Subject: Above-knee leg prosthesis for our clinics

Dear design office,

We supply some forty fitting clinics and want our own above-knee prosthesis: a right leg for active adults of up to 125 kg, complete from socket to foot. We expect to sell 300 a year. Each clinic sends a cast of the wearer's limb.

The wearer walks on it all day, indoors and out, in dust, sweat and light rain, but doesn't bathe in it. It must stand safely under full weight, then bend freely to swing. It must fold to at least 105 degrees, stay bent while the wearer sits, and bear kneeling. It must stay on without a belt, and the wearer must be able to release it by hand. Nobody wants to charge it.

The reference wearer's knee centre is 420 mm above the floor, and his foot fits a 250 mm shoe. A clinic must be able to shorten the leg by 40 mm. Trousers have to pass over the knee, so it may be no more than 70 mm wide with its covers on. The whole leg may weigh up to 3.2 kg.

Our fitters stock 30 mm shin tube and socket fittings with an M36 x 1.5 thread; please use both. They need at least 5 degrees of tilt each way at the socket and at the ankle. They must also set the backward and the forward swing separately, with the covers on and a hand key.

The leg will be tested to ISO 10328, level P6.

Parts and assembly should cost us no more than 2,400 euros a leg. Clinics compare us with plain mechanical legs, so please spend money only where the wearer feels it.

Kind regards,
Head of product, prosthetics supply

**Design reasoning**

**1. The load that sizes the leg**

A 125 kg wearer weighs 1,226 N. The hard case is all of it on the ball of the foot, 118 mm ahead of the ankle: 1,226 x 0.118 = 145 N m. I size the parts for this at every step. Level P6 asks for more, so each part needs a margin above it.

**2. Standing safely without a lock**

A single-axis knee is simplest. To be safe under weight its axis must lie well behind the load, and then it is hard to fold at toe-off. A lock would make the wearer walk stiff-legged.

I use a four-bar knee with front links of 65.5 mm and a rear link of 62.5 mm. With the knee straight, their lines meet 40 mm behind the shin tube and 472 mm above the floor. Weight down the tube then presses the knee shut with 1,226 x 0.040 = 49 N m. On the heel's end, 54 mm back, it would fold the knee with 1,226 x 0.014 = 17 N m unless the hip holds it. As the load line passes behind the point where the links' lines meet, the knee folds.

The price is effort at the hip: an estimated 80 N m if half the weight is still on the ball of the foot, and 35 N m with a fifth.

**3. Two separate swing settings**

- A friction brake is cheap, but it resists both directions alike.
- Oil needs a closed circuit and room for the rod's volume, which costs money and can leak.
- Air needs neither, so the cost aim chooses it.

A 25 mm cylinder is driven by a 24 mm lever on the rear link. Each chamber blows out past its own needle valve and refills through a ball check. A 2.5 mm key reaches the needles through 4.5 mm holes in the cover, which are too small to let the 6 mm needles out.

A coil spring round the rod starts at 74 N on an 18 mm arm, or 1.3 N m, and brings the shin forward. Past 94 degrees of flexion it pushes the knee towards bending, for sitting, with under 0.5 N m. Air and spring together should brake the heel's rise with 3.3 to 3.7 N m, an estimate to be tested.

**4. A knee inside 70 mm**

A cylinder behind the shin would stand where the socket comes when the knee folds. I put it inside the chassis, between two walls.

- The 30 mm barrel has 31 mm of room, and the walls are 5.5 mm thick, so the chassis is 42 mm wide.
- The walls are 38.5 mm deep and bevelled to suit a rounded cover. They take about 148 N m on 1,700 mm³, or 87 MPa. The window's corners see more, so they have 6.5 mm radii.
- The rear link works between the cheeks. The front links lie outside, 50.2 mm over both.
- The upper cover rides on the front links and is 60 mm wide.

Chassis, head and links are 7075-T6 aluminium.

**5. Pivots that stay free**

With full weight on the ball of the foot, the front links carry 1,226 x 127 / 42 = 3.7 kN between them. Each of the four main pivots has a hardened 10 mm pin in two sealed needle bearings. Their cups add only 2 mm all round, which keeps the eyes small. Thrust washers take the side load.

**6. Both ends of the bend**

A urethane bumper of 24 x 14 mm, standing 3 mm proud, ends extension. A rubber pad on the rear link meets the socket at 120 degrees. Kneeling loads the upper cover, so ribs pass the load to the links.

**7. Alignment**

Both ends use the standard pyramid on a spherical seat, held by four M8 set screws. Backing one out and running its opposite in tilts the joint, up to 7 degrees. Slotted plates would add height and shift the leg without tilting it.

The pyramid's neck is 12.9 mm square. If it took the full 145 N m alone, it would see 145,000 / 358 = 405 MPa, so both pyramids are hardened 420 stainless steel with a 2.5 mm root radius.

**8. The shin tube**

The tube is 30 mm outside with a 2 mm wall, in 7075-T6. It sees 127 MPa in plain section. With the index screw's hole at the front, that would rise to about 145 MPa. At the hole's edge the stress would peak at no less than double the plain value, more than aluminium bears for millions of steps, and a cracked tube means a fall. The hole and its notch in the clamp are therefore on the tube's lateral side, square to the foot. There the hole's edge is only 2 mm from the line where bending stresses nothing: it sees 127 x 2 / 15 = 17 MPa, and 7 MPa from the weight itself. Even tripled by the hole, that is 72 MPa. Before anyone walks on it, the P6 fatigue test must show that the tube also bears the sideways load. At 119 mm long it puts the upper front pivot 420.5 mm above the floor. It shows for 52 mm between clamp and cover, so it can be shortened.

**9. A foot that springs**

A stiff keel in foam is cheaper, but gives nothing back at toe-off. I use two leaves, one for the forefoot and one for the heel.

The forefoot leaf is 6.5 mm thick where it bends most: 1,226 N at 93 mm on a width of 53 mm gives about 305 MPa. Aluminium bears only 150 to 200 MPa for millions of steps. S-glass in epoxy is reckoned at 500 MPa, and costs less than carbon. The roving follows the leaf's curve, and the thickness is moulded in.

**10. Holding the limb**

A one-way valve holds the socket on by suction, and its button releases it. The outer socket is 5 mm polypropylene with a soft polyethylene liner. A carbon laminate would be lighter and stiffer, but takes more hand work, so cost decides.

Polypropylene creeps. Its floor is therefore squeezed between an anchor and an inner plate by six M5 screws on spring washers, and the anchor's bosses stop 1 mm short of the plate. The anchor has the M36 x 1.5 thread.

**Making 300 a year**

- Chassis, head, links: milled from bar, with radii in the corners that bend at every step.
- Pins, pyramid, receiver, anchor, cylinder parts: turned, then milled or tapped where needed.
- Foot adapter: investment-cast, since its saddle would waste much bar; the joint faces are machined.
- Covers and knee cap: nylon powder printing, which needs no moulds and allows inside ribs.
- Leaves: panels wound and press-cured to the side view, then parted and milled in outline.
- Sockets: draped over the limb cast.
- Foot shell: foam poured round a last.
- Bought: bearings, seals, bushes, socket valve, filters, screws, sock.

There are no cables or hoses; the air passages are drilled in the cylinder.

**Assembly and service**

1. Bolt the adapter and heel leaf to the forefoot leaf; pull on sock and shell.
2. Build the cylinder and pin it to the rear link.
3. Pin both into the chassis, add the head, then the front links.
4. Fit the lower cover, then snap on the upper one.
5. Clamp foot, tube and knee together.
6. Bolt up the socket, fit liner and valve, screw in the receiver and pinch it.
7. Set the socket on the knee, align, and set both needles.

The upper cover pulls off forwards once its sides are spread to free the barbs; two screws free the lower one, which slides off downwards once the knee is off its tube.

**Check against the brief**

| Target | Verdict |
|---|---|
| 125 kg, ISO 10328 P6 | to be tested; no leaf, knee or tube has been loaded yet, and the sums must first be redone with P6's loads |
| Stand safely, bend freely | not shown: the hip effort at heel strike and toe-off must be measured on wearers; if it is too high, the link pivots must move |
| Fold 105 degrees | met, 120 |
| Stay bent in sitting | to be tried in a chair: at 90 degrees the shin hangs plumb and the spring's moment is close to nil, so the shin's own weight should keep the knee bent; past 94 the spring helps, weakly |
| Kneeling | to be tested; small margin with all the weight on one knee, so the ribs' stress comes first, and thicker ribs if it is too high |
| Knee width 70 mm | met, 60 |
| Mass 3.2 kg | not shown: the parts add up to about 2.85 kg, or 3.0 kg with a dense foam shell, too close for an estimate; the foam's density must be fixed and the parts weighed |
| Knee centre 420 mm | met, 420.5 |
| 250 mm shoe | met, shell about 247 mm long |
| Shorten by 40 mm | met, 52 mm of free tube |
| Tilt 5 degrees | met, 7 at both joints |
| M36 x 1.5, 30 mm tube | met |
| Separate swing settings, covers on | met with the knee bent as in sitting, where the needles line up with the cover's holes; braking to be tested |
| No belt, hand release, no charging | release button and no charging met by layout; staying on without a belt not shown, suction to be tested on wearers |
| Dust, sweat, light rain | to be tested; bearings are sealed, but the knee must not be immersed |
| 2,400 euros | open: not costed, parts and assembly still to be priced for 300 a year; served by air damping, glass leaves, draped sockets and printed covers |

The weak spots are the hip effort at heel strike and toe-off, the upper cover in kneeling, creep of the socket floor, the index hole at the clamp's rim, and aluminium on aluminium in the tube clamps, which may seize. Before release, the creep and the tube's stress at that rim need figures, and the chassis bore, still bare, needs anodising.

design.py (build123d, millimetres) builds the pieces and their assembly, and ends with product, the parts list, where each made piece names the folder of its shop programs. Its other words: bodies: what moves as one, the first standing still; joins: how the copies of a body hold; joints: a tree, each at 0 in the pose drawn; after: joints that move first; holds_by: the pair that keeps a setting, or hand, or load; stops: copies that meet at the end of a range; loops: pins that close a linkage; springs: their two ends; order: each copy with the way it comes from, and how far; show: about six seconds of the product at work; stands: false if it is held, hung or bolted down; yearly: how many are made in a year; spec: the ratings, loads, sizes and flows of such a product; turn: leaves its place by turning; drives: what moves each axis; tools: tool points with their payload. Part 1 of 3:

FILE: design.py
"""Modular above-knee prosthesis for a right leg: suction socket, pneumatic four-bar knee, pylon and leaf-spring foot.
x is forward, y medial, z up; the pylon stands on the z axis. Side outlines are (x, z)."""

import functools
import math
from bisect import bisect
from itertools import accumulate

from build123d import *


# ---- Four-bar linkage: A upper front, B lower front, C upper rear, D lower rear, E rod pin, F cylinder pin
B, D = (34, 367), (-10, 356)
F = (-2.5, 257)
FRONT_LINK, REAR_LINK = 65.5, 62.5  # straight, their lines meet 40 behind the pylon and 472 above the floor
HEAD_C = (-22, -4)  # C from A, with the knee straight
LEVER, LEVER_ANGLE = 24, 16  # E from D, on the rear link, which drives the piston in up to 94 degrees of flexion
FLEXION = 60
FLEXION_STOP = 120  # the socket meets its bumper; the knee alone folds to 135

# ---- Pivots
PIN_D, JOURNAL_D, JOURNAL_SHORT, PIN_FIT = 10, 8, 2.3, 0.01  # the pins slide into reamed holes, up to a shoulder
SPACER_D, SPACER_BORE, SPACER_PLAY = 13.8, 11, 0.2
NEEDLE_OD, NEEDLE_W, NEEDLE_SEAT = 14, 12, 13.97  # sealed drawn cup HK1012-RS in an R6 seat
THRUST_OD, THRUST_T, THRUST_SUNK, END_PLAY = 18, 0.5, 1, 0.1  # the rear washers are thicker, and stick in recesses of their link
FORK_IN, FORK_OUT = 14, 19  # half widths of head and chassis
FORK_ROOT = 1.5  # radius between the cheeks and the floor of each fork
REAR_HALF = FORK_IN - THRUST_T - END_PLAY
LINK_IN, LINK_T = FORK_OUT + THRUST_T + END_PLAY, 5.5
LINK_OUT = LINK_IN + LINK_T
PIN_THREAD, PIN_TAP_DRILL, PIN_THREAD_L = 5, 4.2, 13
PIN_KEY, PIN_KEY_PILOT, PIN_KEY_DEPTH = 5, 5.1, 4.5  # a hexagon key holds each rear pin against its screw
SINK = {3: 6.72, 5: 11.2}  # ISO 10642 heads
LEAD_IN, LINK_LEAD_IN = 0.4, 0.2
DOWEL_D, DOWEL_SEAT, BUSH_OD, BUSH_L, BUSH_FLANGE = 6, 5.99, 8, 8, (12, 1)
ROD_PIN_L, CYLINDER_PIN_L = 26, 40

# ---- Links and stops
LINK_EYE, LINK_WAIST, LINK_WAIST_R = 8.5, 13, 100
RECESS_L, RECESS_W, RECESS_DEPTH = 38, 7, 1.3
REAR_EYE, LEVER_EYE = 10.5, 6
REAR_THROAT, REAR_FRONT_BOW, REAR_BACK_BOW = 10, 20, (-21.5, 25, -22)
ROD_SLOT_W, ROD_SLOT_FLOOR, ROD_SLOT_TOP = 8.4, 11, 20
BUMPER_L, BUMPER_W, BUMPER_CORNER, BUMPER_T, BUMPER_DROP = 14, 24, 3, 5, 24
BUMPER_SUNK, BUMPER_PLAY = 2, 0.2  # toe-off squeezes the bumper by 1.2 of the 3 that it stands proud
PAD_WRAP, PAD_W, PAD_T, PAD_FROM = 80, 26, 2, 150

# ---- Standard prosthetic pyramid and its four-screw receiver
DOME_R, DOME_CENTRE, DOME_D = 25, -16.5, 36
PYRAMID_AF, PYRAMID_D, PYRAMID_TOP, PYRAMID_LAND, UNDERCUT = 16.5, 19.6, 18.5, 2, 14
PYRAMID_ROOT = 2.5  # the neck bends at every step; its radius ends below the set screws' tips
SET_SCREW_D, SET_SCREW_L, SET_SCREW_Z = 8, 16, 13.5
RECEIVER_BORE, SEAT_D, TILT = 25, 32.6, 7
TILT_ROOM, TILT_ROOM_CORNER, TILT_ROOM_TOP = 25.6, 6, 20.5  # square, so that each screw keeps 7 of thread at full tilt
TENON_W, TENON_L, TENON_H, TENON_FIT, TENON_LEAD_IN = 10, 31, 7, 0.05, 0.5  # it stands across the head, and takes the leg's twist on its flanks
MORTISE_DEPTH = TENON_H + 0.3
PYRAMID_BOLTS = [k * (TENON_L - TENON_W) / 2 for k in (-1, 0, 1)]  # M6, class 12.9, 12 kN each at 13 N m: the base stays shut to 200 N m, and grips to 70 of twist
PYRAMID_THREAD_L, PYRAMID_DRILL_L = 8, 9.5  # the holes end below the neck

# ---- Knee head and cap
HEAD_AXIS, HEAD_TOP, HEAD_FRONT, HEAD_EYE = 14, 10, 35, 11
CAP_AXIS = HEAD_FRONT - FORK_OUT
CHIN_LEAN, SEAM_DROP, NOSE_DROP = 22, 18, 31  # from C, square to the seam of the cap
STOP_FACE, NOSE_T, NOSE_W = 11.5, 7.2, 26
NOSE_ROOT, CHEEK_HOLLOW = 3, 6.5  # every step bends the nose: its flanks and the cheeks run into it in radii
BOLT_SEAT, BOLT_ROOM, BOLT_HOLE = -6.5, 10.8, 6.4
CAP_WAIST, CAP_DEPTH, CAP_WALL = -6, 27.5, 2
CAP_BACK, CAP_HOLLOW, CAP_SCREW_DROP = 15, 22.8, 23.5

# ---- Chassis, measured from its lower end
CHASSIS_Z, TUBE_DEPTH, RING_R, RING_H = 212, 30, 18.5, 24
FLOOR_Z, FLOOR_BORE, WINDOW_R, WINDOW_TOP, BARREL_ROOM, BARREL_ROOM_TOP = 35, 22, 6.5, 138, 31, 107
WALL_BACK, WALL_FRONT, BOSS_R, BOSS_BACK, EAR_R = -23, 15.5, 10.5, 24, 11
WALL_OUT, WALL_EDGE, WALL_BEVEL, WALL_TOP = 21, 16.5, 30, 112  # beside the barrel the walls are 5.5 thick, and bevelled to fill the cover
CHEEK_CREST = (14, 163, 8)  # x, z, radius: it shows between the covers
BEVEL_TIP, BEVEL_END = 1.5, 104  # the front bevels run out in a cone
LUG_BACK, LUG_HALF, SLIT = -26, 8, 1.5
PINCH_X, PINCH_Z, PINCH_SEAT, PINCH_ROOM = -20.5, (9.5, 20.5), 7, 9.5
COVER_SCREW_Y, COVER_SCREW_Z, COVER_SCREW_X = 4.2, 29, -28.6
COVER_THREAD_L, COVER_DRILL_L = 6.5, 8

# ---- Air cylinder, measured from F
# The piston's arm about the knee is 18 at 0 and 30 degrees, 10 at 50 and 5 at 65, and it sweeps all but 0.6 mm of the lower chamber.
# In a swing of 0.3 s to 65 degrees, with the needles as drawn, air and spring brake the heel's rise with 3.3 to 3.7 N m from 40 to 60 degrees,
# and on the way back the air takes 1.6 of the spring's 1.9 J (polytropic exponent 1.3).
BORE, BARREL_D, BORE_FLOOR, BARREL_TOP, CYLINDER_EYE = 25, 30, 8.5, 49.5, 6.5
CAP_THREAD, CAP_THREAD_L, CAP_DRILL_L, CAP_SEAL_D, CAP_SEAL_L = 27, 10, 11.6, 27.5, 2.6
CAP_L, CAP_FLANGE, CAP_BORE, SPANNER_D = 9, 4, 8.3, 2.5
ROD_BUSH_OD, ROD_BUSH_L, WIPER_OD, WIPER_SEAT, WIPER_H = 10, 8, 14, 3.5, 5
VALVE_FACE, VALVE_DEPTH, VALVE_Y, VALVE_Z = -25.5, 11, 4.5, (9.3, 39)
VALVE_BORE, VALVE_THREAD, VALVE_PITCH, VALVE_THREAD_L, VALVE_CORE_L = 4.5, 6, 0.5, 4.5, 5.3  # the needle's seal passes clear of the thread
PORT_D, PORT_OFFSET, VENT_UP = 1.2, 0.8, 1
FILTER_D, FILTER_SEAT, FILTER_T, VENT_FILTER_Y = 4, 3.9, 1.5, -9
KEY_AF, KEY_PILOT, KEY_DEPTH, KEY_HOLE, BALL_D, SEAT_Z = 2.5, 2.6, 2.5, 4.5, 4, 5.6
CHECK_OD, CHECK_WIRE, CHECK_COILS, CHECK_FREE = 3.4, 0.2, 5, 3.4  # 60 mN, twenty times the ball's weight
NEEDLE_GROOVE, ROD_GROOVE, PISTON_GROOVE, BAND_GROOVE = (2.8, 4.2), (-7.8, -5.2), (6.4, 9.2), (1.2, 5.4)
BAND_W, BAND_T = 4, 1.55  # the piston rides on a guide band, and the rod in a bush: no metal rubs on metal
ROD_D, ROD_L, ROD_HEAD, ROD_SHOULDER, ROD_THREAD, PISTON_L = 8, 72.5, 12, 23, 6, 12
GUIDE_BASE, GUIDE_L, SPRING_ROOM, SPRING_SEAT = 2, 7, (16.4, 22.8), -7
SPRING_OD, SPRING_WIRE, SPRING_COILS, SPRING_FREE = 22, 2.2, 7.5, 62.5  # 74 N on the straight knee, which is 1.3 N m

# ---- Pylon (standard 30 mm tube) and tube clamp adapter
PYLON_D, PYLON_WALL, PYLON_FIT = 30, 2, 0.04
ANKLE_Z, TOE_OUT = 100, 7
CLAMP_R, CLAMP_TOP, CLAMP_SEAT = 19, 54, 23
CLAMP_LUG_R, CLAMP_LUG_Z, CLAMP_LUG_ROUND, CLAMP_LUG_ROOT = 26.5, (32, 53), 4, 3.5
CLAMP_SCREW_X, CLAMP_SCREW_Z, CLAMP_SCREW_ROOM = -21, (37.5, 47.5), 7.5
CLAMP_SAW_D, CLAMP_SAW_END = 40, (-33.5, 38)
PYLON_Z = ANKLE_Z + CLAMP_SEAT
PYLON_L = CHASSIS_Z + TUBE_DEPTH - PYLON_Z
INDEX_Z, INDEX_ANGLE, INDEX_NOTCH = 31.5, -90 - TOE_OUT, 8  # the screw's head lies in a notch of the clamp's rim, square to the foot, where its load hardly bends the tube

# ---- Socket, measured from the base of the knee pyramid
SOCKET_THREAD, SOCKET_PITCH = 36, 1.5  # standard M36 x 1.5 socket connection
RECEIVER_SHOULDER, RECEIVER_TOP = 22, 37
# The anchor's bosses end short of the plate, so that all the screws' pull squeezes the floor: 4.5 kN each at 4.5 N m. Spring washers follow its creep.
SOCKET_AXIS, SOCKET_END, SOCKET_END_R = -5.5, 37.5, 41
ANCHOR_D, ANCHOR_COLLAR_H, ANCHOR_SLIT, ANCHOR_RIM, ANCHOR_DISH_R, ANCHOR_TURN = 43, 8, 1, 0.8, 12, -30
ANCHOR_LUG_END, ANCHOR_SCREW_X = -28, -23.5
PLATE_T, PLATE_SCREWS, PLATE_SCREW_R, PLATE_BOSS_D, PLATE_BOSS_H, PLATE_THREAD_L, PLATE_DRILL_L = 7, 6, 25, 10, 4, 8.1, 9.3
PLATE_SEAT_D, PLATE_SEAT_DEPTH, DISC_BORE, DISC_D, DISC_T, DISC_H = 11.5, 4.2, 5.3, 11, 1.2, 1.35  # DIN 6796 washers, 1.55 high when free
PLATE_DISH_X, PLATE_DISH_FLAT, PLATE_DISH_R, PLATE_LIP, PLATE_FLAT = 8, 44, 27, 57, 36.5  # its rear lip backs the wall at the flexion stop
SOCKET_WALL, LINER_WALL, LINER_GAP, LINER_END_R = 5, 2.5, 0.3, 5
# z, back, front, middle y, half width
SOCKET_ROWS = [*((z, SOCKET_AXIS - r, SOCKET_AXIS + r, 0, r) for z, r in ((SOCKET_END, SOCKET_END_R), (42, 46.2), (54, 55.5))), (80, -69, 55, 0, 61), (130, -81, 55, -1, 65),
               (190, -91, 54, -2, 68), (240, -102, 53, -2.5, 71.5), (265, -111, 56, 0, 77), (295, -117, 59, 0, 80), (365, -126, 62, 0, 85)]
SOCKET_DRAW = 4  # the limb leaves the socket so many degrees behind its axis
BRIM_SIDE = [(-135, 230), (-120, 249), (-80, 296), (-40, 334), (0, 345), (40, 336), (80, 310)]
LINER_SIDE = [(-135, 230), (-120, 249), (-80, 300), (-40, 345), (0, 357), (40, 348), (80, 324)]
BRIM_MEDIAL, LINER_MEDIAL = 252, 260  # level with the ischial seat at the back, and flared
BRIM_FALL = [(-100, 0.03), (-40, 0.02), (0, 0.1), (20, 0.4), (45, 0.88), (70, 1), (100, 1)]  # y, share of the way down to that level
VALVE_AT, VALVE_AZIMUTH, VALVE_DIP = (7, 51.5, 63), 74, 24
VALVE_D, VALVE_H, VALVE_NUT_D, VALVE_NUT_H, BUTTON_D, BUTTON_H = 24, 19, 26, 6, 10, 5
SEAT_THREAD, INSERT_THREAD, SEAT_PITCH, VALVE_HOLE = 20, 16, 1, 20.2
SEAT_TOP, SEAT_STEP, SEAT_BORE, SEAT_FLANGE, GASKET_D, INSERT_GROOVE = 6.5, -2.5, 14.5, 23.2, 24.4, (-6.2, -4.2)

# ---- Covers
COVER_WALL, COVER_RIM = 2.3, 1.5
# z, back, front, half width, fullness, bulge left in the front facet (1 is not flattened)
LOWER_ROWS = [(206, -19, 19, 19, 2.1, 1), (211, -23, 21.5, 21.5, 2.2, 1), (219, -28, 22, 23, 2.3, 1), (234, -29, 22, 24.5, 2.55, 1), (262, -30, 22.5, 24.5, 2.5, 0.9),
              (296, -30, 23.5, 25, 2.5, 0.65), (316, -30, 24.5, 26, 2.5, 0.65), (328, -31, 27, 27, 2.4, 0.7), (340, -35, 31, 27.5, 2.7, 0.7), (376, -42, 36, 27.5, 3, 0.7)]
LOWER_CREASE = 52
LOWER_BACK_Z, LOWER_FRONT_Z, HEEL_GAP = 326, 333.5, 1.2
LOWER_EAR, LOWER_SCOOP = (-11.5, 358, 13.5), (23, 357.5, -20.5)  # x, z, radius
RIB_W, RIB_GAP, RIB_Z, VALVE_ROOM = 3, 0.2, (254, 320), -27.9
BADGE_L, BADGE_W, BADGE_T, BADGE_Z, BADGE_X, BADGE_LEAN, BADGE_BACKING = 56, 18, 0.5, 291, 22.6, 1.8, 1
# z, widest at x, front, half width, fullness, what the front wall has more for kneeling
UPPER_ROWS = [(331, 16, 26.5, 27, 2.8, 0), (341, 21, 35, 27.5, 2.9, 0), (350, 26, 43.5, 28.5, 2.9, 0), (362, 27, 51.5, 28.5, 2.8, 0), (377, 27, 60, 29, 2.6, 1),
              (393, 27, 67, 29.5, 2.4, 2), (410, 27, 72, 30, 2.3, 2), (425, 27, 73.5, 30, 2.3, 0.6), (446, 27, 72, 29.5, 2.3, 0.6)]
UPPER_BACK, UPPER_EAR_R, UPPER_WALL = -20, 10.5, 2.6
UPPER_HEEL, UPPER_RIM, UPPER_WAIST = (28.5, 353.5, 16), (71, 464, -39), (-70, 396, -90)  # x, z, radius
DIMPLE_D, DIMPLE_Y = 6, 29.3
BARB, COVER_GAP, PAD_LEAD_IN, KNEEL_RIB, KNEEL_RIB_SPAN = 1.1, 0.1, 1, 7, (13, 58)
ARCH_RIBS = [(384, 3, 6, 8), (412, 20, 3.5, 7)]  # z, width, thickness at the sides and in front
RIM_BEVEL = [(24.5, -4.5), (31.5, 10.5)]  # radius and height from the base of the knee pyramid, with the knee straight

# ---- Foot, along its own axis
# x, lateral, medial, sole, instep, fullness
SHELL_ROWS = [(-66, -5, 5, 10, 19, 2.2), (-64, -15, 15, 5, 38, 2.3), (-58, -24, 24, 1, 68, 2.6), (-47, -28, 31, 0, 90, 3), (-30, -30, 36, 0, 100, 3.3), (-5, -33, 39, 0, 98, 3.2), (18, -35, 40, 0, 86, 3),
              (38, -40, 41, 0, 69, 2.6), (60, -47, 40, 0, 53, 2.4), (85, -55, 40, 0, 41, 2.2), (110, -58, 37, 0, 32, 2.5), (135, -56, 33, 0, 25, 2.9), (154, -46, 24, 3, 19, 3)]
SHELL_WIDEST, SHELL_TOP, SHELL_TOP_TILT, SHELL_RIM, SOLE = 12, 67.5, (3, 1), 2, 4
SHELL_SEAM, SHELL_SEAM_Z, SHELL_SEAM_END = 0.4, 11, 138  # the bead where the mould parts
CATCH_X, CATCH_T, CATCH_RAMP, MOUTH_Z = -39, 5, 20, 52
OPENING = (-52, 29, -24, 30, 2.7)  # back, front, lateral, medial, fullness
# root centre and radius, tip centre and radius
TOES = [((108, 21, 13.5), 12.5, (167, 14, 11.5), 11), ((108, 5, 15), 13.5, (171, -3, 11), 9.5), ((108, -10, 15.5), 14, (168, -17, 11), 10),
        ((108, -26, 15), 13.5, (161, -31, 10.5), 9.5), ((108, -42, 13), 11.5, (150, -43, 10.5), 9.5)]
NAIL_DEPTH, NAIL_AHEAD = 0.5, 1
BLADE_T, BLADE_TOP, BLADE_CROWN = 14, 108, (7, 6, 14)  # the crest's radii: back, front and shoulders
KEY_NOTCH_W, KEY_NOTCH_Z = 10, 101  # for the rear set screw and its key
BLADE_KNEE, BLADE_SLOPE, BLADE_BEND = (-25, 91), 38, 16
KEEL_T, LAP_T, BALL_T, TIP_T = 6.5, 6, 3, 2.4  # the leaf thins with its bending moment
BALL_X, BLADE_TIP, KEEL_SLOPE, TOE_SPRING, KEEL_BEND, BALL_BEND = 118, 148, 24, 5, 30, 50
# x, y, corner radius
BLADE_PLAN = [(-42, -20, 9), (2, -20, 40), (30, -28.6, 60), (116, -45, 30), (BLADE_TIP, -36, 16), (BLADE_TIP, 18, 12), (112, 23, 80), (60, 25, 80), (20, 27, 80), (-20, 20, 80), (-42, 20, 9)]
HEEL_W, HEEL_T, HEEL_END_T, HEEL_BACK, HEEL_X, HEEL_CORNER, HEEL_BEND = 44, 7, 3.5, -54, -32, 16, 25
HEEL_LAP, HEEL_BOLT_AT, HEEL_BOLT_Y = (-49, -98), -60, 9  # along the keel, from the ball
KEEL_TAPER = [(-20, 3.7), (HEEL_BOLT_AT + 9, LAP_T), (HEEL_BOLT_AT - 12, LAP_T)]  # along the keel, thickness
FOOT_BOLT_AT, FOOT_BOLT_Y, FOOT_THREAD_L, FOOT_DRILL_L = 14, 9, 14.5, 16.5
ADAPTER_HALF, ADAPTER_THROAT, ADAPTER_LIP = 19, 21, 3
ADAPTER_SEAT, ADAPTER_NOSE = 45, 1.5
CUSHION_W, CUSHION_GAP, CUSHION_FOOT, CUSHION_HEAD = 20, 1, (-27, 4), (-116, -139)  # foot at x, head along the keel
SOCK_T = 0.8
SOCK_INSTEP = [(BLADE_TIP + 1, 10.5), (122, 9.2), (106, 14.4), (74, 32.4), (30, 53.3), (4, 73)]
HEAD_ROOM, HEAD_ROOM_TOP, HEAD_ROOM_BEVEL = 15, 12.5, 3.4  # over the heel bolts
# z, back, front, lateral, medial, fullness of the front
SOCK_ROWS = [(MOUTH_Z, -51.7, 17, -23.7, 29.7, 3.3), (70, -51.7, 17, -23.7, 29.7, 3.3), (72, -57, 14, -27, 27, 3.3), (84, -52, 12, -22, 22, 4.5), (98, -46, 19, -21.5, 21.5, 4)]
SOCK_EDGE = [(-60, 82), (-36, 82), (-11, 77), (-1, 70), (1, 79), (9, 88), (22, 91)]


# ---- Plane geometry

def sin(angle):
    return math.sin(math.radians(angle))


def cos(angle):
    return math.cos(math.radians(angle))


def step(point, length, angle):
    return point[0] + length * cos(angle), point[1] + length * sin(angle)


def heading(a, b):
    return math.degrees(math.atan2(b[1] - a[1], b[0] - a[0]))


def turned(point, angle, origin=(0, 0)):
    """A point of a link whose frame stands at origin, leaning back by angle."""
    return step(step(origin, point[0], angle), point[1], angle + 90)


def crossing(a, angle_a, b, angle_b):
    """Where the lines through a and b at those angles meet."""
    return step(a, math.dist(a, b) * sin(heading(a, b) - angle_b) / sin(angle_a - angle_b), angle_a)


def linkage(flexion):
    """Pivots A, C and E at that knee angle."""
    arm = turned(HEAD_C, flexion)
    centre = (D[0] - arm[0], D[1] - arm[1])
    span = math.dist(B, centre)
    a = step(B, FRONT_LINK, heading(B, centre) - math.degrees(math.acos((FRONT_LINK**2 + span**2 - REAR_LINK**2) / (2 * FRONT_LINK * span))))
    c = turned(HEAD_C, flexion, a)
    return a, c, step(D, LEVER, heading(D, c) - 90 + LEVER_ANGLE)


def dome_z(diameter):
    return DOME_CENTRE + math.sqrt(DOME_R**2 - diameter**2 / 4)


def tangent(a, b):
    """The straight from circle a to circle b, each (x, z, radius), going round anticlockwise; a hollow has a negative radius."""
    out = heading(a, b) - math.degrees(math.acos((a[2] - b[2]) / math.dist(a[:2], b[:2])))
    return step(a, a[2], out), step(b, b[2], out)


A, C, E = linkage(FLEXION)
STOP_TILT = CHIN_LEAN + 90 - heading(D, linkage(0)[1])  # of the bumper's seat on the rear link
PISTON_Z = math.dist(F, E) - ROD_L - PISTON_L
SPRING_Z = BARREL_TOP + SPRING_SEAT
SPRING_FITTED = math.dist(F, E) - ROD_SHOULDER - GUIDE_BASE - SPRING_Z
NECK_Z = dome_z(PYRAMID_D)
NECK_HALF = PYRAMID_AF / 2 - (PYRAMID_TOP - PYRAMID_LAND - NECK_Z) * sin(UNDERCUT) / cos(UNDERCUT)
SET_SCREW_TIP = (NECK_HALF + (SET_SCREW_Z - NECK_Z) * sin(UNDERCUT) / cos(UNDERCUT), SET_SCREW_Z)
CHASSIS_B, CHASSIS_D, CHASSIS_F = ((x, z - CHASSIS_Z) for x, z in (B, D, F))
LEVER_E = step((0, 0), LEVER, LEVER_ANGLE)
INSOLE = SOLE + SOCK_T
BALL = (BALL_X, INSOLE + BALL_BEND * (1 - cos((KEEL_SLOPE - TOE_SPRING) / 2) / cos((KEEL_SLOPE + TOE_SPRING) / 2)))


def place(point, lean=0, y=0):
    return Pos(point[0], y, point[1]) * Rot(0, -lean, 0)


def across(point, y):
    """On a pivot at y, with z pointing outward."""
    return Pos(point[0], y, point[1]) * Rot(-math.copysign(90, y), 0, 0)


def along(point, angle, y=0):
    """At a point of the side view, with z pointing at that angle from forward."""
    return place(point, angle - 90, y)


def chin(forward, drop):
    """A point of the head, measured from C along and square to the seam of the cap."""
    return turned((forward, -drop), CHIN_LEAN, HEAD_C)


def stop(forward, drop):
    """The point of the rear link that lies there when the knee is straight."""
    return turned((forward, -drop), STOP_TILT, (0, REAR_LINK))


def shank(run, below=0):
    """A point on the steep part of the forefoot spring."""
    return turned((run, -below), -BLADE_SLOPE, BLADE_KNEE)


def keel(run, above=0):
    """A point on the shallow part of the forefoot spring, from the ball of the foot."""
    return turned((run, above), -KEEL_SLOPE, BALL)


def set_screw_places(out):
    """Front, medial, back and lateral; out is measured from the pyramid's face."""
    return [Rot(0, 0, 90 * k) * along(step(SET_SCREW_TIP, out, -UNDERCUT), -UNDERCUT) for k in range(4)]


# ---- Sketches

UP, DOWN = (Align.CENTER, Align.CENTER, Align.MIN), (Align.CENTER, Align.CENTER, Align.MAX)
SIDES = (-1, 1)


def outline(points, plane=Plane.XZ):
    """A face through points; a third number is the radius of the arc that ends there, positive anticlockwise."""
    with BuildSketch(plane) as sketch:
        with BuildLine():
            for a, b in zip(points, [*points[1:], points[0]]):
                if len(b) > 2:
                    RadiusArc(a[:2], b[:2], -b[2])
                else:
                    Line(a[:2], b)
        make_face()
    return sketch.sketch


def wrap(circles, plane=Plane.XZ):
    """The face inside a belt laid anticlockwise round circles (x, z, radius)."""
    straights = [tangent(a, b) for a, b in zip(circles, [*circles[1:], circles[0]])]
    with BuildSketch(plane) as sketch:
        with BuildLine():
            for k, (leave, reach) in enumerate(straights):
                before, arrive = straights[k - 1]
                if circles[k][2]:
                    TangentArc(arrive, leave, tangent=Vector(arrive) - Vector(before))
                Line(leave, reach)
        make_face()
    return sketch.sketch


def rounded(corners, plane=Plane.XZ):
    """A polygon of corners (x, z, fillet radius)."""
    with BuildSketch(plane) as sketch:
        with BuildLine():
            Polyline([c[:2] for c in corners], close=True)
        make_face()
        for x, z, radius in corners:
            if radius:
                fillet(sketch.vertices().sort_by_distance((x, z, 0))[0], radius)
    return sketch.sketch


def section(plane, u0, mid, u1, v0, v1, n_back=2, n_front=2, crease=90, flat=1):
    """An oval from u0 to u1, and v0 to v1 wide at mid. n: 2 an ellipse, 3 full. Ahead of the crease angle its front is flattened."""
    def power(value, n):
        return math.copysign(round(abs(value), 12) ** (2 / n), value)

    edge = power(cos(crease), n_front)

    def spot(angle):
        n = n_front if cos(angle) > 0 else n_back
        u = power(cos(angle), n)
        u = (min(u, edge) + flat * max(u - edge, 0)) / (edge + flat * (1 - edge)) * (u1 - mid) if u > 0 else u * (mid - u0)
        return Vector(mid + u, (v0 + v1) / 2 + (v1 - v0) / 2 * power(sin(angle), n))

    arcs = []
    for start, end in ((-crease, crease), (crease, 360 - crease)):
        fine = [spot(start + (end - start) * k / 400) for k in range(401)]
        run = [0, *accumulate((b - a).length for a, b in zip(fine, fine[1:]))]
        marks = [(bisect(run, s := run[-1] * k / 12) - 1, s) for k in range(1, 12)]
        points = [fine[0], *(fine[i] + (fine[i + 1] - fine[i]) * ((s - run[i]) / (run[i + 1] - run[i])) for i, s in marks), fine[-1]]
        ways = [way.normalized() * (run[-1] / 12) for way in (spot(start + 0.001) - fine[0], fine[-1] - spot(end - 0.001))]
        arcs.append(Edge.make_spline(points, ways, parameters=list(range(13)), scale=False))
    return plane * Face(Wire(arcs))


def even(rows, count=20, crowd=1):
    """Rows at even steps, on curves that pass through the given ones and never overshoot them; crowd over 1 sets them closer at a round start."""
    steps = [math.hypot(b[0] - a[0], max(abs(v - u) for u, v in zip(a[1:], b[1:]))) for a, b in zip(rows, rows[1:])]
    rates = [[(v - u) / h for u, v in zip(a, b)] for a, b, h in zip(rows, rows[1:], steps)]
    slopes = [rates[0], *([2 * p * q / (p + q) if p * q > 0 else 0 for p, q in zip(a, b)] for a, b in zip(rates, rates[1:])), rates[-1]]
    out = []
    for i in range(count):
        s, k = (i / (count - 1)) ** crowd * sum(steps), 0
        while k < len(steps) - 1 and s > steps[k]:
            s, k = s - steps[k], k + 1
        t, h = s / steps[k], steps[k]
        out.append([(1 + 2 * t) * (1 - t) ** 2 * a + t * (1 - t) ** 2 * h * p + t * t * (3 - 2 * t) * b + t * t * (t - 1) * h * q
                    for a, b, p, q in zip(rows[k], rows[k + 1], slopes[k], slopes[k + 1])])
    return out


# ---- Features that several pieces share

def drilled(d, depth):
    """A blind hole down from z = 0, with the point of a 140 degree drill."""
    with BuildPart() as hole:
        revolve(outline([(0, 0), (0, -depth - d / 2 * sin(20) / cos(20)), (d / 2, -depth), (d / 2, 0)]), Axis.Z)
    return hole.part


def countersink(d):
    """A 90 degree cone down from z = 0."""
    with BuildPart() as cone:
        Cone(0, d / 2, d / 2, align=DOWN)
    return cone.part


DOME_PROFILE = [(DOME_D / 2, 0), (DOME_D / 2, dome_z(DOME_D)), (PYRAMID_D / 2, NECK_Z, DOME_R), (PYRAMID_D / 2, PYRAMID_TOP), (0, PYRAMID_TOP)]


def pyramid_on_dome():
    with BuildPart() as pyramid:
        revolve(outline([(0, 0), *DOME_PROFILE]), Axis.Z)
        flank = rounded([(NECK_HALF, NECK_Z, PYRAMID_ROOT), (PYRAMID_D, NECK_Z, 0), (PYRAMID_D, PYRAMID_TOP, 0), (PYRAMID_AF / 2, PYRAMID_TOP, 0), (PYRAMID_AF / 2, PYRAMID_TOP - PYRAMID_LAND, 0)])
        for k in range(4):
            extrude(Rot(0, 0, 90 * k) * flank, PYRAMID_D, both=True, mode=Mode.SUBTRACT)
    return pyramid.part


SEAT_PROFILE = [(RECEIVER_BORE / 2, dome_z(RECEIVER_BORE)), (SEAT_D / 2, dome_z(SEAT_D), -DOME_R)]


def receiver_room():
    """Room for the pyramid to tilt in, and the four threads."""
    with BuildPart() as room:
        with BuildSketch():
            RectangleRounded(TILT_ROOM, TILT_ROOM, TILT_ROOM_CORNER)
        extrude(amount=TILT_ROOM_TOP)
        with Locations(*set_screw_places(0)):
            Cylinder(SET_SCREW_D / 2, 2 * SET_SCREW_L, align=UP)
    return room.part


# ---- Socket

VALVE_PLACE = Pos(VALVE_AT) * Rot(0, 0, VALVE_AZIMUTH) * Rot(0, 90 + VALVE_DIP, 0)


def socket_loft(rows, depth=0):
    """A skin, with the valve's flat at that depth under its seat."""
    with BuildPart() as solid:
        loft([section(Plane.XY.offset(z), back, (back + front) / 2, front, y - half, y + half) for z, back, front, y, half in rows])
        if not depth:
            fillet(solid.faces().sort_by(Axis.Z)[0].edges(), SOCKET_WALL)
        split(bisect_by=Plane(VALVE_PLACE).offset(-depth), keep=Keep.BOTTOM)
    return solid.part


def inset(rows, wall):
    """The rows of a skin that lies one wall inside these."""
    inner = []
    for k, (z, back, front, y, half) in enumerate(rows):
        below, above = rows[max(k - 1, 0)], rows[min(k + 1, len(rows) - 1)]
        flares = [way * heading((below[0], below[i]), (above[0], above[i])) for i, way in ((1, -1), (2, 1), (4, 1))]
        lift = wall * sin(flares[2]) if k else wall
        a, b, c = ((wall - lift * sin(flare)) / cos(flare) for flare in flares)
        inner.append((z + lift, back + a, front - b, y, half - c))
    return inner


OUTER_SKIN = even(SOCKET_ROWS, 30, 1.4)
SOCKET_FLOOR = SOCKET_END + SOCKET_WALL
PLATE_TOP = SOCKET_FLOOR + PLATE_T
BOSS_TOP, PLATE_SEAT = SOCKET_END + PLATE_BOSS_H, PLATE_TOP - PLATE_SEAT_DEPTH
VALVE_GRIP = SOCKET_WALL + LINER_WALL
PLATE_HOLES = [step((0, 0), PLATE_SCREW_R, ANCHOR_TURN + 360 * (k + 0.5) / PLATE_SCREWS) for k in range(PLATE_SCREWS)]


def above_brim(side_line, medial):
    with BuildPart() as waste:
        for y, share in even(BRIM_FALL, 14):
            with BuildSketch(Plane.XZ.offset(-y)):
                with BuildLine():
                    brim = Spline([(x, z + share * (medial - z)) for x, z in side_line])
                    Polyline(brim @ 1, (side_line[-1][0], 400), (side_line[0][0], 400), brim @ 0)
                make_face()
        loft()
    return waste.part


def dish_profile(lift=0):
    """The room above the plate, less a layer of that thickness."""
    r, z = PLATE_DISH_R - lift, PLATE_TOP + lift
    return [(PLATE_DISH_FLAT, z), (PLATE_DISH_FLAT + r, z + r, r), (200, z + r), (200, 400)]


def turned_about(x, profile):
    """A solid of that profile round an upright axis at x."""
    with BuildPart() as solid:
        revolve(Pos(x, 0, 0) * outline([(0, profile[0][1]), *profile, (0, profile[-1][1])]), Axis((x, 0, 0), (0, 0, 1)))
    return solid.part


def outer_model():
    """What the outer socket is formed over."""
    return socket_loft(inset(OUTER_SKIN, SOCKET_WALL), SOCKET_WALL)


def liner_skin(wall):
    with BuildPart() as solid:
        add(socket_loft(inset(OUTER_SKIN, SOCKET_WALL + LINER_GAP + wall), SOCKET_WALL + wall))
        add(turned_about(PLATE_DISH_X, dish_profile(LINER_GAP + wall)), mode=Mode.INTERSECT)
        floor, rise = solid.faces().sort_by(lambda face: face.bounding_box().max.Z)[:2]
        fillet([edge for edge in solid.edges() if (edge in floor.edges()) != (edge in rise.edges())], LINER_END_R - wall)
    return solid.part


def make_outer_socket():
    with BuildPart() as socket:
        add(socket_loft(OUTER_SKIN))
        add(above_brim(BRIM_SIDE, BRIM_MEDIAL), mode=Mode.SUBTRACT)
        add(outer_model(), mode=Mode.SUBTRACT)
        with Locations(VALVE_PLACE):
            Cylinder(VALVE_HOLE / 2, 2 * VALVE_GRIP, mode=Mode.SUBTRACT)
        with Locations(*PLATE_HOLES):
            Cylinder(PLATE_BOSS_D / 2 + 0.1, PLATE_TOP, align=UP, mode=Mode.SUBTRACT)
    return socket.part


def make_inner_socket():
    with BuildPart() as liner:
        add(liner_skin(0))
        add(above_brim(LINER_SIDE, LINER_MEDIAL), mode=Mode.SUBTRACT)
        add(liner_skin(LINER_WALL), mode=Mode.SUBTRACT)
        with Locations(VALVE_PLACE):
            Cylinder(VALVE_HOLE / 2, 2 * VALVE_GRIP, mode=Mode.SUBTRACT)
        with Locations(VALVE_PLACE * Pos(0, 0, -VALVE_GRIP)):  # sinks the valve's flange
            add(countersink(GASKET_D), rotation=(180, 0, 0), mode=Mode.SUBTRACT)
    return liner.part


def valve_cone(flange, stem):
    """From the liner's inner face outward, at 45 degrees."""
    return [(flange / 2, -VALVE_GRIP), (stem / 2, (flange - stem) / 2 - VALVE_GRIP)]


def make_valve_seat():  # lies flush in the liner; its nut draws it on the gasket and clamps both sockets together
    with BuildPart() as seat:
        revolve(outline([(SEAT_BORE / 2, -VALVE_GRIP), *valve_cone(SEAT_FLANGE, SEAT_THREAD), (SEAT_THREAD / 2, SEAT_TOP), (INSERT_THREAD / 2, SEAT_TOP), (INSERT_THREAD / 2, SEAT_STEP),
                         (SEAT_BORE / 2, SEAT_STEP - 1.3)]), Axis.Z)
        with Locations((0, 0, SEAT_TOP)):  # a blade holds it from outside
            Box(SEAT_FLANGE, 2, 1.5, align=DOWN, mode=Mode.SUBTRACT)
    return seat.part


def make_valve_gasket():  # drawn free: the seat squeezes it by a fifth
    inside, outside = valve_cone(SEAT_FLANGE - 0.3, SEAT_THREAD), valve_cone(GASKET_D, SEAT_THREAD)
    with BuildPart() as gasket:
        revolve(outline([*outside, *inside[::-1]]), Axis.Z)
    return gasket.part


def fluted(d, height):
    with BuildPart() as grip:
        Cylinder(d / 2, height, align=UP)
        fillet(grip.edges().sort_by(Axis.Z)[-1], 1.5)
        with PolarLocations(d / 2 + 1, 8, 22.5):
            Cylinder(2, height, align=UP, mode=Mode.SUBTRACT)
    return grip.part


def make_suction_valve():  # screws in from outside until it is flush inside, and comes out for donning and cleaning
    nose = SEAT_BORE / 2 - 0.1
    with BuildPart() as valve:
        revolve(outline([(0, -VALVE_GRIP), (nose, -VALVE_GRIP), (nose, SEAT_STEP + 1), (INSERT_THREAD / 2, SEAT_STEP + 2), (INSERT_THREAD / 2, SEAT_TOP), (0, SEAT_TOP)]), Axis.Z)
        revolve(groove(SEAT_BORE / 2 - 1.2, INSERT_GROOVE), Axis.Z, mode=Mode.SUBTRACT)
        with Locations((0, 0, SEAT_TOP)):
            add(fluted(VALVE_D, VALVE_H - SEAT_TOP))
        Cylinder(BUTTON_D / 2, VALVE_H + BUTTON_H, align=UP)  # release button
        fillet(valve.edges().sort_by(Axis.Z)[-1], 0.8)
    return valve.part


def make_valve_nut():
    with BuildPart() as nut:
        add(fluted(VALVE_NUT_D, VALVE_NUT_H))
        Hole(SEAT_THREAD / 2)
    return nut.part


PLATE_PROFILE = [(39.1, SOCKET_FLOOR), (51.1, PLATE_LIP, 45)]  # follows the socket's inside


def make_socket_plate():
    with BuildPart() as plate:
        add(turned_about(SOCKET_AXIS, PLATE_PROFILE))
        add(turned_about(PLATE_DISH_X, dish_profile()), mode=Mode.SUBTRACT)
        split(bisect_by=Plane(Rot(0, 0, VALVE_AZIMUTH) * along((PLATE_FLAT, 0), 0)), keep=Keep.BOTTOM)
        with Locations(*((*hole, PLATE_TOP) for hole in PLATE_HOLES)):
            CounterBoreHole(5.5 / 2, PLATE_SEAT_D / 2, PLATE_SEAT_DEPTH)
    return plate.part


COLLAR_TOP = RECEIVER_SHOULDER + ANCHOR_COLLAR_H
ANCHOR_SCREW = (ANCHOR_SCREW_X, RECEIVER_SHOULDER + ANCHOR_COLLAR_H / 2)
ANCHOR_BLANK_R = ANCHOR_D / 2 - SOCKET_AXIS + 1
ANCHOR_PROFILE = [(ANCHOR_BLANK_R, RECEIVER_SHOULDER), (ANCHOR_BLANK_R, COLLAR_TOP + ANCHOR_SLIT), (SOCKET_END_R - 10, COLLAR_TOP + ANCHOR_SLIT),
                  (SOCKET_END_R, SOCKET_END - ANCHOR_RIM, ANCHOR_DISH_R), (SOCKET_END_R, SOCKET_END)]
ANCHOR_LUG = Rot(0, 0, ANCHOR_TURN)


def make_anchor():
    with BuildPart() as anchor:
        add(turned_about(SOCKET_AXIS, ANCHOR_PROFILE))
        Hole(SOCKET_THREAD / 2)
        with Locations(*((*hole, BOSS_TOP) for hole in PLATE_HOLES)):
            Cylinder(PLATE_BOSS_D / 2, PLATE_BOSS_H, align=DOWN)
            Cylinder(5 / 2, PLATE_THREAD_L, align=DOWN, mode=Mode.SUBTRACT)
            Cylinder(4.2 / 2, PLATE_DRILL_L, align=DOWN, mode=Mode.SUBTRACT)
        with BuildSketch(Plane(ANCHOR_LUG)) as waste:  # of the collar only a ring and its lug stay
            Circle(SOCKET_END_R)
            Circle(ANCHOR_D / 2, mode=Mode.SUBTRACT)
            Rectangle(-ANCHOR_LUG_END, 2 * LUG_HALF, align=(Align.MAX, Align.CENTER), mode=Mode.SUBTRACT)
            fillet(waste.vertices().sort_by_distance((-ANCHOR_D / 2, 0, 0))[:2], CLAMP_LUG_ROOT)
        extrude(amount=COLLAR_TOP + ANCHOR_SLIT, mode=Mode.SUBTRACT)
        with Locations(ANCHOR_LUG * Pos(0, 0, COLLAR_TOP)):  # two saw cuts free half the ring, which pinches the receiver's thread
            Box(ANCHOR_D, 2 * ANCHOR_D, ANCHOR_SLIT, align=(Align.MAX, Align.CENTER, Align.MIN), mode=Mode.SUBTRACT)
            Box(ANCHOR_D, 2 * ANCHOR_SLIT, ANCHOR_COLLAR_H, align=(Align.MAX, Align.CENTER, Align.MAX), mode=Mode.SUBTRACT)
        with Locations(ANCHOR_LUG * across(ANCHOR_SCREW, LUG_HALF)):
            Cylinder(CLAMP_SCREW_ROOM / 2, LUG_HALF, align=UP, mode=Mode.SUBTRACT)
            Cylinder(4.5 / 2, LUG_HALF, align=DOWN, mode=Mode.SUBTRACT)
            Hole(4 / 2)
    return anchor.part


RECEIVER_BARREL = [(SEAT_D / 2, dome_z(SEAT_D)), (21.5, 3.4), (24, 11, 13), (20, RECEIVER_SHOULDER, 17.2)]
RECEIVER_NECK = [(17, RECEIVER_SHOULDER), (17, RECEIVER_SHOULDER + 3), (SOCKET_THREAD / 2, RECEIVER_SHOULDER + 3), (SOCKET_THREAD / 2, RECEIVER_TOP - 1), (17, RECEIVER_TOP)]


def make_receiver():
    with BuildPart() as receiver:
        revolve(outline([*SEAT_PROFILE, *RECEIVER_BARREL[1:], *RECEIVER_NECK, (RECEIVER_BORE / 2, RECEIVER_TOP)]), Axis.Z)
        add(receiver_room(), mode=Mode.SUBTRACT)
    return receiver.part


# ---- Knee head

def make_knee_pyramid():
    with BuildPart() as pyramid:
        with BuildSketch():
            SlotOverall(TENON_L - TENON_FIT, TENON_W - TENON_FIT, rotation=90)
        extrude(amount=-TENON_H)
        add(pyramid_on_dome())
        with Locations(*((0, y, -TENON_H) for y in PYRAMID_BOLTS)):
            Cylinder(6 / 2, PYRAMID_THREAD_L, align=UP, mode=Mode.SUBTRACT)
            add(drilled(5, PYRAMID_DRILL_L), rotation=(180, 0, 0), mode=Mode.SUBTRACT)
    return pyramid.part


def bearing_seats(half):
    """One reamed bore along y for two needle cups, which are pressed in flush."""
    end = [(NEEDLE_SEAT / 2, half - LEAD_IN), (NEEDLE_SEAT / 2 + LEAD_IN, half), (0, half)]
    with BuildPart() as seats:
        revolve(outline([*((r, -y) for r, y in end[::-1]), *end], Plane.XY), Axis.Y)
    return seats.part

def rear_pin_seats():
    """The pin enters by the lateral cheek, and its screw draws its shoulder against the medial one."""
    with BuildPart() as seats:
        for side, bore, mouth in ((-1, PIN_D, PIN_D + 2 * LEAD_IN), (1, JOURNAL_D, SINK[5])):
            with Locations(across((0, 0), side * FORK_OUT)):
                Cylinder(bore / 2, FORK_OUT, align=DOWN)
                add(countersink(mouth))
    return seats.part


CHIN = Plane(place(chin(0, SEAM_DROP), CHIN_LEAN))


def make_knee_head():
    with BuildPart() as head:
        extrude(wrap([(*HEAD_C, HEAD_EYE), (*chin(STOP_FACE - CHEEK_HOLLOW, HEAD_EYE + CHEEK_HOLLOW), -CHEEK_HOLLOW), (*chin(STOP_FACE, SEAM_DROP), 0), (*chin(58, SEAM_DROP), 0),
                      (40, HEAD_TOP, 0), (-9, HEAD_TOP - 12, 12)]), FORK_OUT + 1, both=True)
        extrude(wrap([(CAP_AXIS, 0, FORK_OUT), (-40, FORK_OUT, 0), (-40, -FORK_OUT, 0)], Plane.XY), 40, both=True, mode=Mode.INTERSECT)
        with BuildSketch(CHIN):  # nose that meets the extension bumper
            with Locations((STOP_FACE + NOSE_T / 2, 0)):
                Rectangle(NOSE_T, NOSE_W)
        extrude(amount=SEAM_DROP - NOSE_DROP)
        fillet(head.edges(Select.LAST).filter_by(Axis(CHIN.origin, CHIN.x_dir)).group_by(Axis(CHIN.origin, CHIN.z_dir))[-1], NOSE_ROOT)
        with BuildSketch(CHIN):  # fork for the rear link
            with Locations((STOP_FACE, 0)):
                RectangleRounded(30, 2 * FORK_IN, FORK_ROOT, align=(Align.MAX, Align.CENTER))
        extrude(amount=40, both=True, mode=Mode.SUBTRACT)
        add(bearing_seats(FORK_OUT), mode=Mode.SUBTRACT)
        with Locations(place(HEAD_C)):
            add(rear_pin_seats(), mode=Mode.SUBTRACT)
        with BuildSketch(Plane((HEAD_AXIS, 0, HEAD_TOP))):  # mortise for the pyramid
            SlotOverall(TENON_L, TENON_W, rotation=90)
        extrude(amount=-MORTISE_DEPTH, mode=Mode.SUBTRACT)
        chamfer(head.faces().sort_by(Axis.Z)[-1].inner_wires()[0].edges(), TENON_LEAD_IN)
        with BuildSketch(Plane((HEAD_AXIS, 0, BOLT_SEAT))):
            SlotCenterToCenter(TENON_L - TENON_W, BOLT_ROOM, rotation=90)
        extrude(amount=-10, mode=Mode.SUBTRACT)
        with Locations(*((HEAD_AXIS, y, BOLT_SEAT) for y in PYRAMID_BOLTS)):
            Cylinder(BOLT_HOLE / 2, HEAD_TOP, align=UP, mode=Mode.SUBTRACT)
        with Locations(along(chin(STOP_FACE, CAP_SCREW_DROP), CHIN_LEAN + 180)):
            Cylinder(3.4 / 2, NOSE_T, align=DOWN, mode=Mode.SUBTRACT)
            add(countersink(SINK[3]), mode=Mode.SUBTRACT)
    return head.part


def bullet(wall):
    with BuildPart() as dome:
        with BuildSketch(Plane.XZ):
            with Locations((CAP_AXIS, CAP_WAIST)):
                Ellipse(FORK_OUT - wall, CAP_DEPTH - wall)
                Rectangle(2 * (FORK_OUT - wall), CAP_DEPTH + 1, align=(Align.CENTER, Align.MIN))
                Rectangle(2 * FORK_OUT, 3 * CAP_DEPTH, align=(Align.MIN, Align.CENTER), mode=Mode.SUBTRACT)
        revolve(axis=Axis((CAP_AXIS, 0, 0), (0, 0, 1)))
    return dome.part


def make_knee_cap():
    ahead = (Align.MIN, Align.CENTER, Align.MAX)
    with BuildPart() as hollow:
        add(bullet(CAP_WALL))
        with Locations(CHIN * Pos(CAP_HOLLOW, 0, 1)):
            Box(60, 60, 60, align=ahead, mode=Mode.INTERSECT)
    with BuildPart() as cap:
        add(bullet(0))
        with Locations(CHIN * Pos(CAP_BACK, 0, 0)):  # saddle for the head's nose
            Box(CAP_HOLLOW - CAP_BACK, NOSE_W + 4, CAP_SCREW_DROP - SEAM_DROP, align=ahead)
        with Locations(CHIN * Pos(CAP_BACK, 0, 0)):
            Box(60, 60, 60, align=ahead, mode=Mode.INTERSECT)
        add(hollow.part, mode=Mode.SUBTRACT)
        with Locations(CHIN * Pos(STOP_FACE, 0, 0)):
            Box(NOSE_T, NOSE_W + 0.5, NOSE_DROP - SEAM_DROP + 0.5, align=ahead, mode=Mode.SUBTRACT)
        with BuildSketch(Plane(CHIN.location * Plane.YZ.offset(STOP_FACE).location)):  # its mouth clears the nose's radii
            Trapezoid(NOSE_W + 2 * NOSE_ROOT, NOSE_ROOT, 45, rotation=180, align=(Align.CENTER, Align.MIN))
        extrude(amount=NOSE_T, mode=Mode.SUBTRACT)
        with Locations(along(chin(STOP_FACE + NOSE_T, CAP_SCREW_DROP), CHIN_LEAN)):
            Cylinder(4 / 2, 8, align=UP, mode=Mode.SUBTRACT)
    return cap.part


# ---- Links, pins and chassis

def front_link_outline(play=0, plane=Plane.XY):
    eye, waist = LINK_EYE + play, LINK_WAIST / 2 + LINK_WAIST_R
    hollows = [(waist, FRONT_LINK * share, play - LINK_WAIST_R) for share in (1 / 3, 2 / 3)]
    return wrap([(0, 0, eye), *hollows, (0, FRONT_LINK, eye), *((-x, y, r) for x, y, r in hollows[::-1])], plane)


def make_front_link():
    with BuildPart() as link:
        extrude(front_link_outline(), LINK_T)
        with BuildSketch(Plane.XY.offset(LINK_T)):  # the upper cover snaps in here
            with Locations((0, FRONT_LINK / 2)):
                SlotOverall(RECESS_L, RECESS_W, rotation=90)
        extrude(amount=-RECESS_DEPTH, mode=Mode.SUBTRACT)
        with Locations((0, 0, LINK_T), (0, FRONT_LINK, LINK_T)):
            CounterSinkHole(JOURNAL_D / 2, SINK[5] / 2, counter_sink_angle=90)
        chamfer([wire.edge() for wire in link.faces().sort_by(Axis.Z)[0].inner_wires()], LINK_LEAD_IN)
    return link.part


STOP_LAND = STOP_FACE - BUMPER_T + BUMPER_SUNK
BUMPER_PLACE = along(stop(STOP_FACE - BUMPER_T, BUMPER_DROP), STOP_TILT)


def make_rear_link():
    front = [(*stop(STOP_LAND + radius, drop), -radius) for radius, drop in ((REAR_FRONT_BOW, NOSE_DROP + 3), (REAR_THROAT, REAR_THROAT))]
    with BuildPart() as link:
        extrude(wrap([(0, 0, REAR_EYE), (*LEVER_E, LEVER_EYE), *front, (0, REAR_LINK, REAR_EYE), REAR_BACK_BOW]), REAR_HALF, both=True)
        with Locations((0, 0, 0), (0, 0, REAR_LINK)):
            add(bearing_seats(REAR_HALF - THRUST_SUNK), mode=Mode.SUBTRACT)
            with Locations(*(across((0, 0), side * REAR_HALF) for side in SIDES)):
                Cylinder(THRUST_OD / 2, THRUST_SUNK, align=DOWN, mode=Mode.SUBTRACT)
        with Locations(across(LEVER_E, -REAR_HALF)):
            CounterSinkHole(DOWEL_SEAT / 2, DOWEL_SEAT / 2 + LEAD_IN, counter_sink_angle=90)
        with BuildSketch(Plane.YZ.offset(ROD_SLOT_FLOOR)):
            SlotOverall(2 * ROD_SLOT_TOP, ROD_SLOT_W, rotation=90)
        extrude(amount=LEVER, mode=Mode.SUBTRACT)
        with BuildSketch(Plane(BUMPER_PLACE)):
            RectangleRounded(BUMPER_L + 2 * BUMPER_PLAY, BUMPER_W + 2 * BUMPER_PLAY, BUMPER_CORNER + BUMPER_PLAY)
        extrude(amount=BUMPER_T, mode=Mode.SUBTRACT)
    return link.part


PIN_R, JOURNAL_R = (PIN_D - PIN_FIT) / 2, (JOURNAL_D - PIN_FIT) / 2
PIN_MOUTH = SINK[5] - 2 * JOURNAL_SHORT + 0.4  # clear of the screw's head


def journal(shoulder, face):
    """A pin's end in a link or cheek that reaches from shoulder to face."""
    end = face - JOURNAL_SHORT
    return [(PIN_R, shoulder - 0.8), (PIN_R - 0.2, shoulder), (JOURNAL_R, shoulder), (JOURNAL_R, end - 0.3), (JOURNAL_R - 0.3, end)]


# Lateral and medial end, each with whether it takes a screw; if not, it takes a key
FRONT_PIN_ENDS = [(journal(LINK_IN, LINK_OUT), True)] * 2
REAR_PIN_ENDS = [([(PIN_R, FORK_OUT - 0.5), (PIN_R - 0.3, FORK_OUT - 0.2)], False), (journal(FORK_IN, FORK_OUT), True)]


def pin_profile(ends):
    return [(r, side * z) for side, (end, _) in zip(SIDES, ends) for r, z in end[::side]]


def pivot_pin(ends):
    profile = pin_profile(ends)
    with BuildPart() as pin:
        revolve(outline([(PIN_TAP_DRILL / 2, profile[0][1]), *profile, (PIN_TAP_DRILL / 2, profile[-1][1])]), Axis.Z)
        for turn, (end, tapped) in zip((180, 0), ends):
            face = Rot(turn, 0, 0) * Pos(0, 0, end[-1][1])
            with Locations(face):
                if tapped:
                    Cylinder(PIN_THREAD / 2, PIN_THREAD_L, align=DOWN, mode=Mode.SUBTRACT)
                    add(countersink(PIN_MOUTH), mode=Mode.SUBTRACT)
                else:
                    add(drilled(PIN_KEY_PILOT, PIN_KEY_DEPTH + 1), mode=Mode.SUBTRACT)
            if not tapped:
                extrude(face * key_socket(0, PIN_KEY), -PIN_KEY_DEPTH, mode=Mode.SUBTRACT)
    return pin.part


def make_front_pin():
    return pivot_pin(FRONT_PIN_ENDS)


def make_rear_pin():
    return pivot_pin(REAR_PIN_ENDS)


SPACER_L = 2 * (FORK_OUT - NEEDLE_W) - SPACER_PLAY


def make_front_spacer():  # keeps the needle cups apart
    return ring(SPACER_BORE, SPACER_D, SPACER_L)


REAR_WASHER_R, REAR_WASHER_T, THRUST_BORE = THRUST_OD / 2 + 0.04, THRUST_SUNK + THRUST_T, PIN_D + 0.2
REAR_WASHER_PROFILE = [(REAR_WASHER_R, 0), (REAR_WASHER_R, THRUST_SUNK), (REAR_WASHER_R - 1, REAR_WASHER_T)]


def make_rear_washer():  # its bevel leads the link into the fork
    with BuildPart() as washer:
        revolve(outline([(THRUST_BORE / 2, 0), *REAR_WASHER_PROFILE, (THRUST_BORE / 2, REAR_WASHER_T)]), Axis.Z)
    return washer.part


LUG_CORNERS = [(LUG_BACK + 2, LUG_HALF - 1.5, 2), (LUG_BACK + 2, 1.5 - LUG_HALF, 2)]
BEVEL_RUN = cos(WALL_BEVEL) / sin(WALL_BEVEL)
BEVEL_W, BEVEL_DEPTH = (WALL_OUT - WALL_EDGE) * BEVEL_RUN, WALL_OUT - WALL_EDGE + BEVEL_TIP / BEVEL_RUN


def chassis_plan(play=0, plane=Plane.XY):
    """The walls and the block over the tube clamp, seen from above."""
    walls = [(WALL_FRONT, WALL_EDGE, 0), (WALL_FRONT - BEVEL_W, WALL_OUT, 0), (WALL_BACK + BEVEL_W, WALL_OUT, 0), (WALL_BACK, WALL_EDGE, 0)]
    return wrap([(x, y, r + play) for x, y, r in [(0, 0, RING_R), *walls, *LUG_CORNERS, *((x, -y, r) for x, y, r in walls[::-1])]], plane)


def clamp_plan(play=0, plane=Plane.XY):
    return wrap([(x, y, r + play) for x, y, r in [(0, 0, RING_R), *LUG_CORNERS]], plane)


def chassis_flanks():
    """What the walls lack above the block: their bevels, and a ramp down to the width of the fork."""
    floor, reach, top = WALL_OUT - BEVEL_DEPTH, BEVEL_W + BEVEL_TIP, CHASSIS_B[1] + 2 * BOSS_R
    with BuildPart() as waste:
        for x, end in ((WALL_FRONT + BEVEL_TIP, BEVEL_END), (WALL_BACK - BEVEL_TIP, top)):
            extrude(outline([(x, floor), (x + reach, WALL_OUT), (x - reach, WALL_OUT)], Plane.XY), end)
        with Locations(across((WALL_FRONT + BEVEL_TIP, BEVEL_END), WALL_OUT)):
            Cone(0, reach, BEVEL_DEPTH, align=DOWN)
        extrude(outline([(WALL_OUT, WALL_TOP - (WALL_OUT - FORK_OUT) * BEVEL_RUN), (WALL_OUT, top), (FORK_OUT, top), (FORK_OUT, WALL_TOP)], Plane.YZ), 50, both=True)
        mirror(about=Plane.XZ)
    return waste.part


def make_chassis():
    root, blend = WINDOW_R, 25
    back, front = WALL_BACK - root, WALL_FRONT + root
    side_view = [(-RING_R - 0.5, 0, 0), (front + 1, 0, 0), (front + 1, FLOOR_Z, 0), (front, FLOOR_Z + root, -root), (WALL_FRONT + blend, WALL_TOP, -blend), (*CHASSIS_B, BOSS_R), CHEEK_CREST,
                 (*CHASSIS_D, EAR_R), (WALL_BACK + blend, WALL_TOP, blend), (back, FLOOR_Z + root, -root), (back - 1, FLOOR_Z, 0), (back - 1, 0.5 - back - RING_R, 0)]
    with BuildPart() as chassis:
        with Locations((0, 0, FLOOR_Z + root)):
            Box(100, 2 * WALL_OUT, 132, align=UP)
        add(chassis_flanks(), mode=Mode.SUBTRACT)
        extrude(chassis_plan(plane=Plane.XY.offset(RING_H)), FLOOR_Z + root - RING_H)
        extrude(clamp_plan(), RING_H)
        extrude(wrap(side_view), WALL_OUT + 1, both=True, mode=Mode.INTERSECT)
        with BuildSketch(Plane.YZ):  # window for the cylinder
            with Locations((0, FLOOR_Z)):
                RectangleRounded(2 * FORK_IN, WINDOW_TOP - FLOOR_Z, WINDOW_R, align=(Align.CENTER, Align.MIN))
                RectangleRounded(BARREL_ROOM, BARREL_ROOM_TOP - FLOOR_Z, WINDOW_R, align=(Align.CENTER, Align.MIN))
        extrude(amount=45, both=True, mode=Mode.SUBTRACT)
        with BuildSketch(Plane((BOSS_BACK, 0, CHASSIS_B[1]))):  # fork for the rear link
            RectangleRounded(50, 2 * FORK_IN, FORK_ROOT, align=(Align.MAX, Align.CENTER))
        extrude(amount=25, both=True, mode=Mode.SUBTRACT)
        revolve(outline([(0, 0), (PYLON_D / 2 + 0.5, 0), (PYLON_D / 2, 0.5), (PYLON_D / 2, TUBE_DEPTH), (FLOOR_BORE / 2, TUBE_DEPTH), (FLOOR_BORE / 2, FLOOR_Z + root), (0, FLOOR_Z + root)]),
                Axis.Z, mode=Mode.SUBTRACT)
        Box(30, SLIT, FLOOR_Z, align=(Align.MAX, Align.CENTER, Align.MIN), mode=Mode.SUBTRACT)
        with Locations(*(across((PINCH_X, z), -PINCH_SEAT) for z in PINCH_Z)):
            Cylinder(PINCH_ROOM / 2, FORK_OUT, align=UP, mode=Mode.SUBTRACT)
            Cylinder(5.5 / 2, PINCH_SEAT, align=DOWN, mode=Mode.SUBTRACT)
            Hole(5 / 2)
        with Locations(place(CHASSIS_B)):
            add(bearing_seats(FORK_OUT), mode=Mode.SUBTRACT)
        with Locations(place(CHASSIS_D)):
            add(rear_pin_seats(), mode=Mode.SUBTRACT)
        with Locations(across(CHASSIS_F, -WALL_OUT)):
            CounterSinkHole(DOWEL_SEAT / 2, DOWEL_SEAT / 2 + LEAD_IN, counter_sink_angle=90)
        with Locations(*(along((LUG_BACK, COVER_SCREW_Z), 180, side * COVER_SCREW_Y) for side in SIDES)):
            Cylinder(3 / 2, COVER_THREAD_L, align=DOWN, mode=Mode.SUBTRACT)
            add(drilled(2.5, COVER_DRILL_L), mode=Mode.SUBTRACT)
    return chassis.part


def make_extension_bumper():
    with BuildPart() as bumper:
        with BuildSketch():
            RectangleRounded(BUMPER_L, BUMPER_W, BUMPER_CORNER)
        extrude(amount=BUMPER_T)
    return bumper.part


def make_flexion_bumper():
    with BuildPart() as bumper:
        with BuildSketch(Plane.XZ):
            with Locations((REAR_EYE + PAD_T / 2, 0)):
                Rectangle(PAD_T, PAD_W)
        revolve(revolution_arc=PAD_WRAP)
    return bumper.part


# ---- Air cylinder: each chamber blows out past its needle and refills through its ball, both through a filter

VALVE_CORNER = (VALVE_FACE + 2, 7.5, 2)
VALVE_FLOOR = VALVE_FACE + VALVE_DEPTH
VALVE_CORE = VALVE_THREAD - VALVE_PITCH
VENTS = [across((VALVE_FLOOR - VENT_UP, z), VENT_FILTER_Y) for z in VALVE_Z]
EYE_HALF, EYE_SPOT = BARREL_D / 2 - BUSH_FLANGE[1], 14


def seal_lead_in(bore, mouth):
    """A 30 degree cone down from z = 0, which eases an O-ring into its bore."""
    with BuildPart() as cone:
        Cone(bore / 2, mouth / 2, (mouth - bore) / 2 * cos(30) / sin(30), align=DOWN)
    return cone.part
